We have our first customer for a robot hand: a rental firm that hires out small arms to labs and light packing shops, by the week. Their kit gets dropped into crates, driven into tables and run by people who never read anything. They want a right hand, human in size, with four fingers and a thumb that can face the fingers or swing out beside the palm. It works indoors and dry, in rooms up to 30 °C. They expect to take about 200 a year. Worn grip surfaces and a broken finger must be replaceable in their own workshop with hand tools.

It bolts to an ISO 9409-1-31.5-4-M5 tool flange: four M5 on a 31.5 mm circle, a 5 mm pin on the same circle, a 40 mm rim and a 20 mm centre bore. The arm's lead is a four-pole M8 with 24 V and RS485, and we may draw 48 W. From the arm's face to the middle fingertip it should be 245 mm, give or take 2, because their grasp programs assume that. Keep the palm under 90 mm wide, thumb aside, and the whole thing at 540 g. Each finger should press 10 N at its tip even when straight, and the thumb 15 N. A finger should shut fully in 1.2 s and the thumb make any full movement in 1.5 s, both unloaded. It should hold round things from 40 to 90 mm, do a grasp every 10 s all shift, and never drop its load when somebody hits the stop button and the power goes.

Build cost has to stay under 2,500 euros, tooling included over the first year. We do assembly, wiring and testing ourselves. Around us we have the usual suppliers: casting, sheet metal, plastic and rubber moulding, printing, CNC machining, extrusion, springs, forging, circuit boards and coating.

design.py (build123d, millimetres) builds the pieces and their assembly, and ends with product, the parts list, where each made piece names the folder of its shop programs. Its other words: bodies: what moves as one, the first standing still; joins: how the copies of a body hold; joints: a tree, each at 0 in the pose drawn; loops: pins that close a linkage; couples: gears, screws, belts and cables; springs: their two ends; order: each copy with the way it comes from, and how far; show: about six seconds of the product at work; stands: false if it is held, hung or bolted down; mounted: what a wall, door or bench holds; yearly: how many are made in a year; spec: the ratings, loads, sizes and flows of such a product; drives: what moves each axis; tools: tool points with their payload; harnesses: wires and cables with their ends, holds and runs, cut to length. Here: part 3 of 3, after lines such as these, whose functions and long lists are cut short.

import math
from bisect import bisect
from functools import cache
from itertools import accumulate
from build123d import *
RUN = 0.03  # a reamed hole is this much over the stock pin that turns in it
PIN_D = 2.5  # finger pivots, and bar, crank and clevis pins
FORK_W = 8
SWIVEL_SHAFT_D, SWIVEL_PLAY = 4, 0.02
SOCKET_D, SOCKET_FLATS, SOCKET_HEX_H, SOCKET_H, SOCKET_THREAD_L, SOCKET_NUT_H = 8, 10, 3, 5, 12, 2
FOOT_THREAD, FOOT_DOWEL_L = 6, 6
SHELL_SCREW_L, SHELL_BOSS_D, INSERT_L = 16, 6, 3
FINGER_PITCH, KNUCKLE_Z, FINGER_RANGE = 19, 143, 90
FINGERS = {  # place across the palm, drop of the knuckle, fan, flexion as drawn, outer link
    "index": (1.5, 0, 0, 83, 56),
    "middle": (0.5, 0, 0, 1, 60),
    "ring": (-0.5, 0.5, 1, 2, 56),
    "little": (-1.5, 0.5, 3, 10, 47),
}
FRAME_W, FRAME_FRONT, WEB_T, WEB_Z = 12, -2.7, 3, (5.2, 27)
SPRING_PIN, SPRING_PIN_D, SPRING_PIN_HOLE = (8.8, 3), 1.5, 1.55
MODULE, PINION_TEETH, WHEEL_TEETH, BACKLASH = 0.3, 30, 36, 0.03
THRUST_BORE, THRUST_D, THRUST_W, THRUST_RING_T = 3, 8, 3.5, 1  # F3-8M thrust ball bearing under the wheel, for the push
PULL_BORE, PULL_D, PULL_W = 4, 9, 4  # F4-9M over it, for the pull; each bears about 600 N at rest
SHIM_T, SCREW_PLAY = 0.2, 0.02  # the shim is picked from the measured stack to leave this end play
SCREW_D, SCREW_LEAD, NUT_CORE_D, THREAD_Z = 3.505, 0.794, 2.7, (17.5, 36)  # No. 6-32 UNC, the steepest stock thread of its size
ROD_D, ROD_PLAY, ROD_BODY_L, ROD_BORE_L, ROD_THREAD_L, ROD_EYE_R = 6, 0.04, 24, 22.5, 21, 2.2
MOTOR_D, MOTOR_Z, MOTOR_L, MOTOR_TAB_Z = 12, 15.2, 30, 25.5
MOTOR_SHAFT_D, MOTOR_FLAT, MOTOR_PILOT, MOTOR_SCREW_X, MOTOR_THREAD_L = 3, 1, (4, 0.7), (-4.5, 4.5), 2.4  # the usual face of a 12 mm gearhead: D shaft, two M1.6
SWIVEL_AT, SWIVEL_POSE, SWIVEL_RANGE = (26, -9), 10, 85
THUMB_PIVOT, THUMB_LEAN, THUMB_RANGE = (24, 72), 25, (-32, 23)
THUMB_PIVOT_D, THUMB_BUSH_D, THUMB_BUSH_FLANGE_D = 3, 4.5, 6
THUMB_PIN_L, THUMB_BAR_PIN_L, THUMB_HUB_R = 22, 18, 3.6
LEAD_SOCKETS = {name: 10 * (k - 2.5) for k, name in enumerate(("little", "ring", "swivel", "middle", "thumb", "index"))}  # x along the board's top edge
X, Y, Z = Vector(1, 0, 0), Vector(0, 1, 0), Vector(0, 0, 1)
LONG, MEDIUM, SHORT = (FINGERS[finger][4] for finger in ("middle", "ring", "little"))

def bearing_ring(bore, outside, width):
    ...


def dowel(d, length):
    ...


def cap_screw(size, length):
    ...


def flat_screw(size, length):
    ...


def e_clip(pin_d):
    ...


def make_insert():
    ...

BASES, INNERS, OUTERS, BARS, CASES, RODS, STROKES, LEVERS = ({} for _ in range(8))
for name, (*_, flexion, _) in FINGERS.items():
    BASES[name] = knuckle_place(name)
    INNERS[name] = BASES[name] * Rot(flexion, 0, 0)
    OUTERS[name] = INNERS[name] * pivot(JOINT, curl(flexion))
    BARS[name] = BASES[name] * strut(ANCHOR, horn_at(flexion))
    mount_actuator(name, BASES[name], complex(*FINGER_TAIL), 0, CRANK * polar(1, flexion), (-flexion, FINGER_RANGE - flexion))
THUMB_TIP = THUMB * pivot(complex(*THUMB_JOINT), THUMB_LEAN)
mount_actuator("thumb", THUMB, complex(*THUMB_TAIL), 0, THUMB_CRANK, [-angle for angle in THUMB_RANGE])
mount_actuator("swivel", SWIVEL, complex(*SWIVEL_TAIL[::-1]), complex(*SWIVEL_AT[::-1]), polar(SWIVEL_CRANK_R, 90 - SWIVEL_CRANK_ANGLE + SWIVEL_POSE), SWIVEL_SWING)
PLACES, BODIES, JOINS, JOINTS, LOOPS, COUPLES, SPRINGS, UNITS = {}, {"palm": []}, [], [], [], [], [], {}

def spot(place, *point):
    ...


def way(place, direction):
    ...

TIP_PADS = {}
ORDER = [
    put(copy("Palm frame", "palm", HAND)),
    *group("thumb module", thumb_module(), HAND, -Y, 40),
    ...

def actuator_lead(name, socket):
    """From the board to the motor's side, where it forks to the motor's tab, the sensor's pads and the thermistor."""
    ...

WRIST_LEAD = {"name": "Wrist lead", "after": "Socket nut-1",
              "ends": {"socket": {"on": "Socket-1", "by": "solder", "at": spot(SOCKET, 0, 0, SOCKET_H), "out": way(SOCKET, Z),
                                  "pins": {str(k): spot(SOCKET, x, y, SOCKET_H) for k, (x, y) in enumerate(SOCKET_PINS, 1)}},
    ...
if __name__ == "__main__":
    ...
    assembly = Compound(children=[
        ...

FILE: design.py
        *[place * bearing_ring(THRUST_BORE, THRUST_D - 0.2, THRUST_RING_T) for place in PLACES["Thrust bearing ring"]],  # Thrust bearing ring
        *[place * bearing_ring(PULL_BORE + 0.2, PULL_D, PULL_W - THRUST_RING_T - RUN) for place in PLACES["Pull bearing seat"]],  # Pull bearing seat
        *[place * bearing_ring(PULL_BORE, PULL_D - 0.2, THRUST_RING_T) for place in PLACES["Pull bearing ring"]],  # Pull bearing ring
        *[place * bearing_ring(4, THRUST_D, SHIM_T) for place in PLACES["Shim"]],  # Shim
        *[place * dowel(PIN_D, FORK_W) for place in PLACES["Bar pin"]],  # Bar pin
        *[place * dowel(PIN_D, FRAME_W) for place in PLACES["Joint pin"]],  # Joint pin
        *[place * dowel(PIN_D, THUMB_BAR_PIN_L) for place in PLACES["Thumb bar pin"]],  # Thumb bar pin
        *[place * dowel(THUMB_PIVOT_D, THUMB_PIN_L) for place in PLACES["Thumb pivot pin"]],  # Thumb pivot pin
        *[place * dowel(PIN_D, THUMB_PIN_L) for place in PLACES["Thumb anchor pin"]],  # Thumb anchor pin
        *[place * dowel(SPRING_PIN_D, FRAME_W) for place in PLACES["Spring pin"]],  # Spring pin
        *[place * dowel(PIN_D, FOOT_DOWEL_L) for place in PLACES["Foot dowel"]],  # Foot dowel
        *[place * e_clip(PIN_D) for place in PLACES["E-clip"]],  # E-clip
        *[place * e_clip(SWIVEL_SHAFT_D) for place in PLACES["Shaft clip"]],  # Shaft clip
        *[place * make_insert() for place in PLACES["Insert"]],  # Insert
        *[place * cap_screw(1.6, 8) for place in PLACES["Case screw"]],  # Case screw
        *[place * flat_screw(1.6, 4) for place in PLACES["Motor screw"]],  # Motor screw
        *[place * cap_screw(1.6, 5) for place in PLACES["Clip screw"]],  # Clip screw
        *[place * cap_screw(2, 6) for place in PLACES["Board screw"]],  # Board screw
        *[place * cap_screw(2, 8) for place in PLACES["Palm screw"]],  # Palm screw
        *[place * cap_screw(2, SHELL_SCREW_L) for place in PLACES["Shell screw"]],  # Shell screw
        *[place * flat_screw(3, 8) for place in PLACES["Foot screw"]],  # Foot screw
        *[place * flat_screw(2.5, 8) for place in PLACES["Wrist screw"]],  # Wrist screw
        *[place * flat_screw(2, 4) for place in PLACES["Cover screw"]],  # Cover screw
        *[place * flat_screw(2, 6) for place in PLACES["Frame screw"]],  # Frame screw
        *[place * flat_screw(2, 8) for place in PLACES["Tip screw"]],  # Tip screw

        *[place * flat_screw(2, 10) for place in PLACES["Thumb tip screw"]],  # Thumb tip screw
        *[place * flat_screw(3, 8) for place in PLACES["Thumb base screw"]],  # Thumb base screw
    ])

ALLOY, PAD_RUBBER = "aluminium 7075-T6", "rubber NBR"  # grades
WHITE, BLACK, GREY = "#ecebe4 paint", "#1b1c20 rubber", "#505154 anodised aluminium"
SENSOR = "linear potentiometer 10k, 17 mm travel"


def thread(male, d, pitch, z0, z1, x=0):
    return {"male": male, "d": d, "pitch": pitch, "from": [x, 0, z0], "to": [x, 0, z1]}


def grasp(flexions, swivel, thumb_flexion, seconds):
    move = {f"{name} knuckle": angle - FINGERS[name][3] for name, angle in zip(FINGERS, flexions)}
    return {"move": move | {"thumb swivel": swivel - SWIVEL_POSE, "thumb base": thumb_flexion}, "seconds": seconds}


def hard_dowel(d, length):
    return {"bought": f"hardened dowel pin, DIN 6325, {d} m6 x {length}", "finish": "steel", "material": "bearing steel 100Cr6", "grams": round(0.00615 * d * d * length, 2)}


# Drive sums. The motor's figures are estimates for a high-speed servo motor of its size: 100 C at the winding, 15 K/W to the can and 35 on to the air,
# so 0.23 A or 1.5 mN m without end in free air
VOLTS, MOTOR_OHMS, MOTOR_RPM, TORQUE_PER_AMP, IDLE_AMPS = 24, 21, 32000, 7.1, 0.02  # N mm per A
FINGER_GEARHEAD, THUMB_GEARHEAD, GEAR_EFFICIENCY, THREAD_FRICTION = 25, 33, 0.8, 0.12
STEADY_AMPS, RATED_AMPS, PEAK_AMPS = 0.23, 0.4, 0.6  # rated is for intermittent duty only; the bridges limit the peak
# Duty, with all six drives at work, 6 K/W from the closed palm and a room at 30 C. A held grip takes no current, and has no limit.
#   A grasp (free closing, 0.2 s of squeeze at rated force, release, opening) every 7 s: can 67 C, winding 70 C, skin 39 C.
#   A whole stroke of 1.5 s at rated force, and its return, every 25 s (S3 6%): can 65 C, winding 77 C, skin 38 C. From cold, 45 may follow without a pause.
# Protection: the controller reads each can's thermistor, and adds the winding's rise from the measured current (15 K/W, time constant 7 s).
# It stops that motor and tells the arm at 75 C on the can, at 95 C in the winding, or on an open or shorted thermistor, and frees it below 60 C.
# The screw keeps the grip meanwhile; one opening stroke stays allowed.
FLANK_D = SCREW_D - 0.65 * SCREW_LEAD
LEAD_ANGLE, FRICTION_ANGLE = math.atan(SCREW_LEAD / math.pi / FLANK_D), math.atan(THREAD_FRICTION / math.cos(math.radians(30)))  # 4.8 and 7.9 degrees


def gearmotor(ratio):
    return f"coreless DC gear motor {MOTOR_D} x {MOTOR_L} mm, {VOLTS} V {MOTOR_OHMS} ohm, {STEADY_AMPS} A continuous, {PEAK_AMPS} A peak, {MOTOR_RPM} rpm, high-speed head {ratio}:1"


def rod_force(amps, ratio):
    return (amps - IDLE_AMPS) * TORQUE_PER_AMP * ratio * GEAR_EFFICIENCY / (FLANK_D / 2 * math.tan(LEAD_ANGLE + FRICTION_ANGLE))


# 10 N at a fingertip asks 177 N of the rod with the finger straight, 122 N half closed and 142 N in the fist; the rod gives 192 N rated and 293 N peak.
# 15 N at the thumb asks 210 N of its rod, and as much sideways at most 250 N of the swivel's; they give 253 N rated and 387 N peak, in push and in pull.
# A finger's torques are those at straight, its hardest place; the thumb's are at its least levers. Speeds are without load: a finger closes in 1 s.
# "brake" is the self-locking screw, which holds the grip with the motor off
def drive(joint, name, swing):
    gearhead, lever = (FINGER_GEARHEAD, LEVERS[name][0]) if name in FINGERS else (THUMB_GEARHEAD, min(LEVERS[name]))
    ratio, (low, high) = gearhead * WHEEL_TEETH / PINION_TEETH, STROKES[name]
    rated, peak = (math.floor(rod_force(amps, ratio) * lever / 10) / 100 for amps in (RATED_AMPS, PEAK_AMPS))
    return {"joint": joint, "by": UNITS[name][0], "rated": rated, "peak": peak, "speed": math.floor(MOTOR_RPM / 60 / ratio * SCREW_LEAD * swing / (high - low)), "brake": True}


MOTOR_CASE = {"finish": "blackened steel", "material": "steel", "grams": 17, "threads": [thread(False, 1.6, 0.35, 0, MOTOR_THREAD_L, x) for x in MOTOR_SCREW_X]}
MOTOR_OUTPUT = {"finish": "steel", "material": "steel", "grams": 0.5}
TIPS = {name: (OUTERS[name] * Pos(0, -13.5, 0.8 * FINGERS[name][4]), 10) for name in FINGERS} | {"thumb": (THUMB_TIP * Pos(0, -13.5, 34), 15)}  # place, newtons

product = {
    "name": "Dexterous robotic hand",
    "yearly": 200,
    "pieces": {
        "Flange": {"folder": "flange", "material": "aluminium 6061-T6", "finish": "#6b6b69 anodised aluminium"},
        "Arm plate": {"folder": "arm_plate", "material": ALLOY, "finish": GREY},
        "Collar": {"folder": "collar", "material": "PA12", "finish": WHITE},
        "Palm shell": {"folder": "palm_shell", "material": "PA12", "finish": WHITE},
        "Back shell": {"folder": "back_shell", "material": "PA12", "finish": WHITE},
        "Palm pad": {"folder": "palm_pad", "material": PAD_RUBBER, "finish": BLACK},
        "Palm frame": {"folder": "palm_frame", "material": ALLOY, "finish": "black anodised aluminium"},
        "Grommet": {"folder": "grommet", "material": "PA12", "finish": "black plastic"},
        "Main board": {"folder": "main_board", "material": "FR4", "finish": "black"},
        "Finger base": {"folder": "finger_base", "material": ALLOY, "finish": GREY},
        "Finger frame": {"folder": "finger_frame", "material": ALLOY, "finish": GREY},
        "Tip core": {"folder": "tip_core", "material": ALLOY, "finish": GREY},
        "Finger bar": {"folder": "finger_bar", "material": "alloy steel 42CrMo4", "finish": "blackened steel"},
        "Finger bush": {"folder": "finger_bush", "material": "phosphor bronze", "finish": "bronze"},
        "Finger spring": {"folder": "finger_spring", "material": "spring steel", "finish": "steel"},
        "Index spring": {"folder": "index_spring", "material": "spring steel", "finish": "steel"},
        "Finger cover": {"folder": "finger_cover", "material": "PA12", "finish": WHITE},
        "Inner pad": {"folder": "inner_pad", "material": PAD_RUBBER, "finish": BLACK},
        "Long tip": {"folder": "long_tip", "material": "PA12", "finish": WHITE},
        "Long middle pad": {"folder": "long_middle_pad", "material": PAD_RUBBER, "finish": BLACK},
        "Long tip pad": {"folder": "long_tip_pad", "material": PAD_RUBBER, "finish": BLACK},
        "Medium tip": {"folder": "medium_tip", "material": "PA12", "finish": WHITE},
        "Medium middle pad": {"folder": "medium_middle_pad", "material": PAD_RUBBER, "finish": BLACK},
        "Medium tip pad": {"folder": "medium_tip_pad", "material": PAD_RUBBER, "finish": BLACK},
        "Short tip": {"folder": "short_tip", "material": "PA12", "finish": WHITE},
        "Short middle pad": {"folder": "short_middle_pad", "material": PAD_RUBBER, "finish": BLACK},
        "Short tip pad": {"folder": "short_tip_pad", "material": PAD_RUBBER, "finish": BLACK},
        "Gear case": {"folder": "gear_case", "material": ALLOY, "finish": GREY},
        "Actuator housing": {"folder": "actuator_housing", "material": ALLOY, "finish": GREY},
        "Lead screw": {"folder": "lead_screw", "material": "stainless steel 303", "finish": "stainless steel", "threads": [thread(True, SCREW_D, SCREW_LEAD, *THREAD_Z)]},
        "Screw bush": {"folder": "screw_bush", "material": "phosphor bronze", "finish": "bronze"},
        "Pinion": {"folder": "pinion", "material": "brass C360", "finish": "brass"},
        "Push rod": {"folder": "push_rod", "material": "phosphor bronze", "finish": "#77776f nickel", "threads": [thread(False, SCREW_D, SCREW_LEAD, 0, ROD_THREAD_L)]},
        "Finger rod": {"folder": "finger_rod", "material": "phosphor bronze", "finish": "#77776f nickel", "threads": [thread(False, SCREW_D, SCREW_LEAD, 0, ROD_THREAD_L)]},
        "Clevis pin": {"folder": "clevis_pin", "material": "stainless steel 420", "finish": "stainless steel"},
        "Crank pin": {"folder": "crank_pin", "material": "stainless steel 420", "finish": "stainless steel"},
        "Knuckle pin": {"folder": "knuckle_pin", "material": "stainless steel 420", "finish": "stainless steel"},
        "Thumb base": {"folder": "thumb_base", "material": ALLOY, "finish": GREY},
        "Thumb bracket": {"folder": "thumb_bracket", "material": ALLOY, "finish": "#85857f anodised aluminium"},
        "Lead clip": {"folder": "lead_clip", "material": "PA12", "finish": "black plastic"},
        "Swivel bush": {"folder": "swivel_bush", "material": "phosphor bronze", "finish": "nickel"},
        "Swivel shaft": {"folder": "swivel_shaft", "material": "stainless steel 420", "finish": "stainless steel"},
        "Thumb frame": {"folder": "thumb_frame", "material": ALLOY, "finish": GREY},
        "Thumb bush": {"folder": "thumb_bush", "material": "phosphor bronze", "finish": "bronze"},
        "Thumb bar": {"folder": "thumb_bar", "material": "stainless steel 304", "finish": "stainless steel"},
        "Thumb core": {"folder": "thumb_core", "material": ALLOY, "finish": GREY},
        "Thumb front shell": {"folder": "thumb_front_shell", "material": "PA12", "finish": WHITE},
        "Thumb rear shell": {"folder": "thumb_rear_shell", "material": "PA12", "finish": WHITE},
        "Thumb pad": {"folder": "thumb_pad", "material": PAD_RUBBER, "finish": BLACK},
        "Thumb tip": {"folder": "thumb_tip", "material": "PA12", "finish": WHITE},
        "Thumb tip pad": {"folder": "thumb_tip_pad", "material": PAD_RUBBER, "finish": BLACK},
        "Gearmotor": {"bought": gearmotor(FINGER_GEARHEAD), **MOTOR_CASE},
        "Motor shaft": {"bought": gearmotor(FINGER_GEARHEAD), **MOTOR_OUTPUT},
        "Thumb gearmotor": {"bought": gearmotor(THUMB_GEARHEAD), **MOTOR_CASE},
        "Thumb motor shaft": {"bought": gearmotor(THUMB_GEARHEAD), **MOTOR_OUTPUT},
        "Sensor track": {"bought": SENSOR, "finish": "black plastic", "material": "plastic", "grams": 0.4},
        "Sensor wiper": {"bought": SENSOR, "finish": "white plastic", "material": "plastic", "grams": 0.02},
        "Thermistor": {"bought": "insulated surface NTC thermistor 10k 1%, B 3435, 125 C", "finish": "black plastic", "material": "plastic", "grams": 0.02},
        "Socket": {"bought": "M8 4-pin male panel socket, 30 V 4 A", "finish": "nickel", "material": "brass", "grams": 4, "threads": [thread(True, SOCKET_D, 1, 0, -SOCKET_THREAD_L)]},
        "Socket nut": {"bought": "panel nut M8 x 1, 10 across flats", "finish": "nickel", "material": "brass", "grams": 0.7, "threads": [thread(False, SOCKET_D, 1, 0, SOCKET_NUT_H)]},
        "Thrust bearing seat": {"bought": "thrust ball bearing F3-8M 3x8x3.5", "finish": "steel", "material": "steel", "grams": 0.55},
        "Thrust bearing ring": {"bought": "thrust ball bearing F3-8M 3x8x3.5", "finish": "steel", "material": "steel", "grams": 0.3},
        "Pull bearing seat": {"bought": "thrust ball bearing F4-9M 4x9x4", "finish": "steel", "material": "steel", "grams": 0.7},
        "Pull bearing ring": {"bought": "thrust ball bearing F4-9M 4x9x4", "finish": "steel", "material": "steel", "grams": 0.4},
        "Shim": {"bought": "precision shim washer 4 x 8, 0.1 to 0.3 thick in steps of 0.02", "finish": "steel", "material": "steel", "grams": 0.06},
        "Bar pin": hard_dowel(PIN_D, FORK_W),
        "Joint pin": hard_dowel(PIN_D, FRAME_W),
        "Thumb bar pin": hard_dowel(PIN_D, THUMB_BAR_PIN_L),
        "Thumb pivot pin": hard_dowel(THUMB_PIVOT_D, THUMB_PIN_L),
        "Thumb anchor pin": hard_dowel(PIN_D, THUMB_PIN_L),
        "Spring pin": {"bought": "ISO2338 1.5x12"},
        "Foot dowel": {"bought": "ISO2338 2.5x6"},
        "E-clip": {"bought": "DIN6799 1.5"},
        "Shaft clip": {"bought": "DIN6799 3.2"},
        "Insert": {"bought": "INSERT M2x3"},
        "Case screw": {"bought": "ISO4762 M1.6x8"},
        "Motor screw": {"bought": "countersunk screw ISO 7046 M1.6 x 4", "finish": "steel", "material": "steel", "grams": 0.08, "threads": [thread(True, 1.6, 0.35, -1, -4)]},
        "Clip screw": {"bought": "ISO4762 M1.6x5"},
        "Board screw": {"bought": "ISO4762 M2x6"},
        "Palm screw": {"bought": "ISO4762 M2x8"},
        "Shell screw": {"bought": "ISO4762 M2x16"},
        "Foot screw": {"bought": "ISO10642 M3x8"},
        "Wrist screw": {"bought": "ISO10642 M2.5x8"},
        "Cover screw": {"bought": "ISO10642 M2x4"},
        "Frame screw": {"bought": "ISO10642 M2x6"},
        "Tip screw": {"bought": "ISO10642 M2x8"},
        "Thumb tip screw": {"bought": "ISO10642 M2x10"},
        "Thumb base screw": {"bought": "ISO10642 M3x8"},
    },
    "bodies": BODIES,
    "joins": JOINS,
    "joints": JOINTS,
    "loops": LOOPS,
    "couples": COUPLES,
    "springs": SPRINGS,
    "drives": [*(drive(f"{name} knuckle", name, FINGER_RANGE) for name in FINGERS), drive("thumb base", "thumb", THUMB_RANGE[1] - THUMB_RANGE[0]), drive("thumb swivel", "swivel", SWIVEL_RANGE)],
    "harnesses": [*(actuator_lead(name, f"J{k}") for k, name in enumerate(LEAD_SOCKETS, 2)), WRIST_LEAD],
    "order": ORDER,
    "tools": [{"on": TIP_PADS[name], "at": spot(place), "payload_kg": newtons / 10} for name, (place, newtons) in TIPS.items()],
    "show": [grasp((1, 1, 1, 1), 5, -25, 1.1),  # open
             grasp((1, 1, 1, 1), 80, -20, 1.1),  # oppose the thumb
             grasp((43, 20, 12, 6), 80, -6, 0.8),  # tip pinch
             grasp((10, 10, 10, 10), 75, -28, 0.7),  # let go
             grasp((52, 56, 60, 64), 75, -26, 0.9),  # close round a can
             grasp((86, 86, 86, 86), 5, -5, 1),  # fist
             grasp([pose[3] for pose in FINGERS.values()], SWIVEL_POSE, 0, 1)],
    "spec": {"size": [None, None, 245],
             "grams": 540, "volts": 24, "watts": 48,
             "loads": [{"on": TIP_PADS[name], "newtons": newtons, "way": way(place, Y), "at": spot(place)} for name, (place, newtons) in TIPS.items()]},
    "stands": False,
    "mounted": ["Arm plate-1"],
}
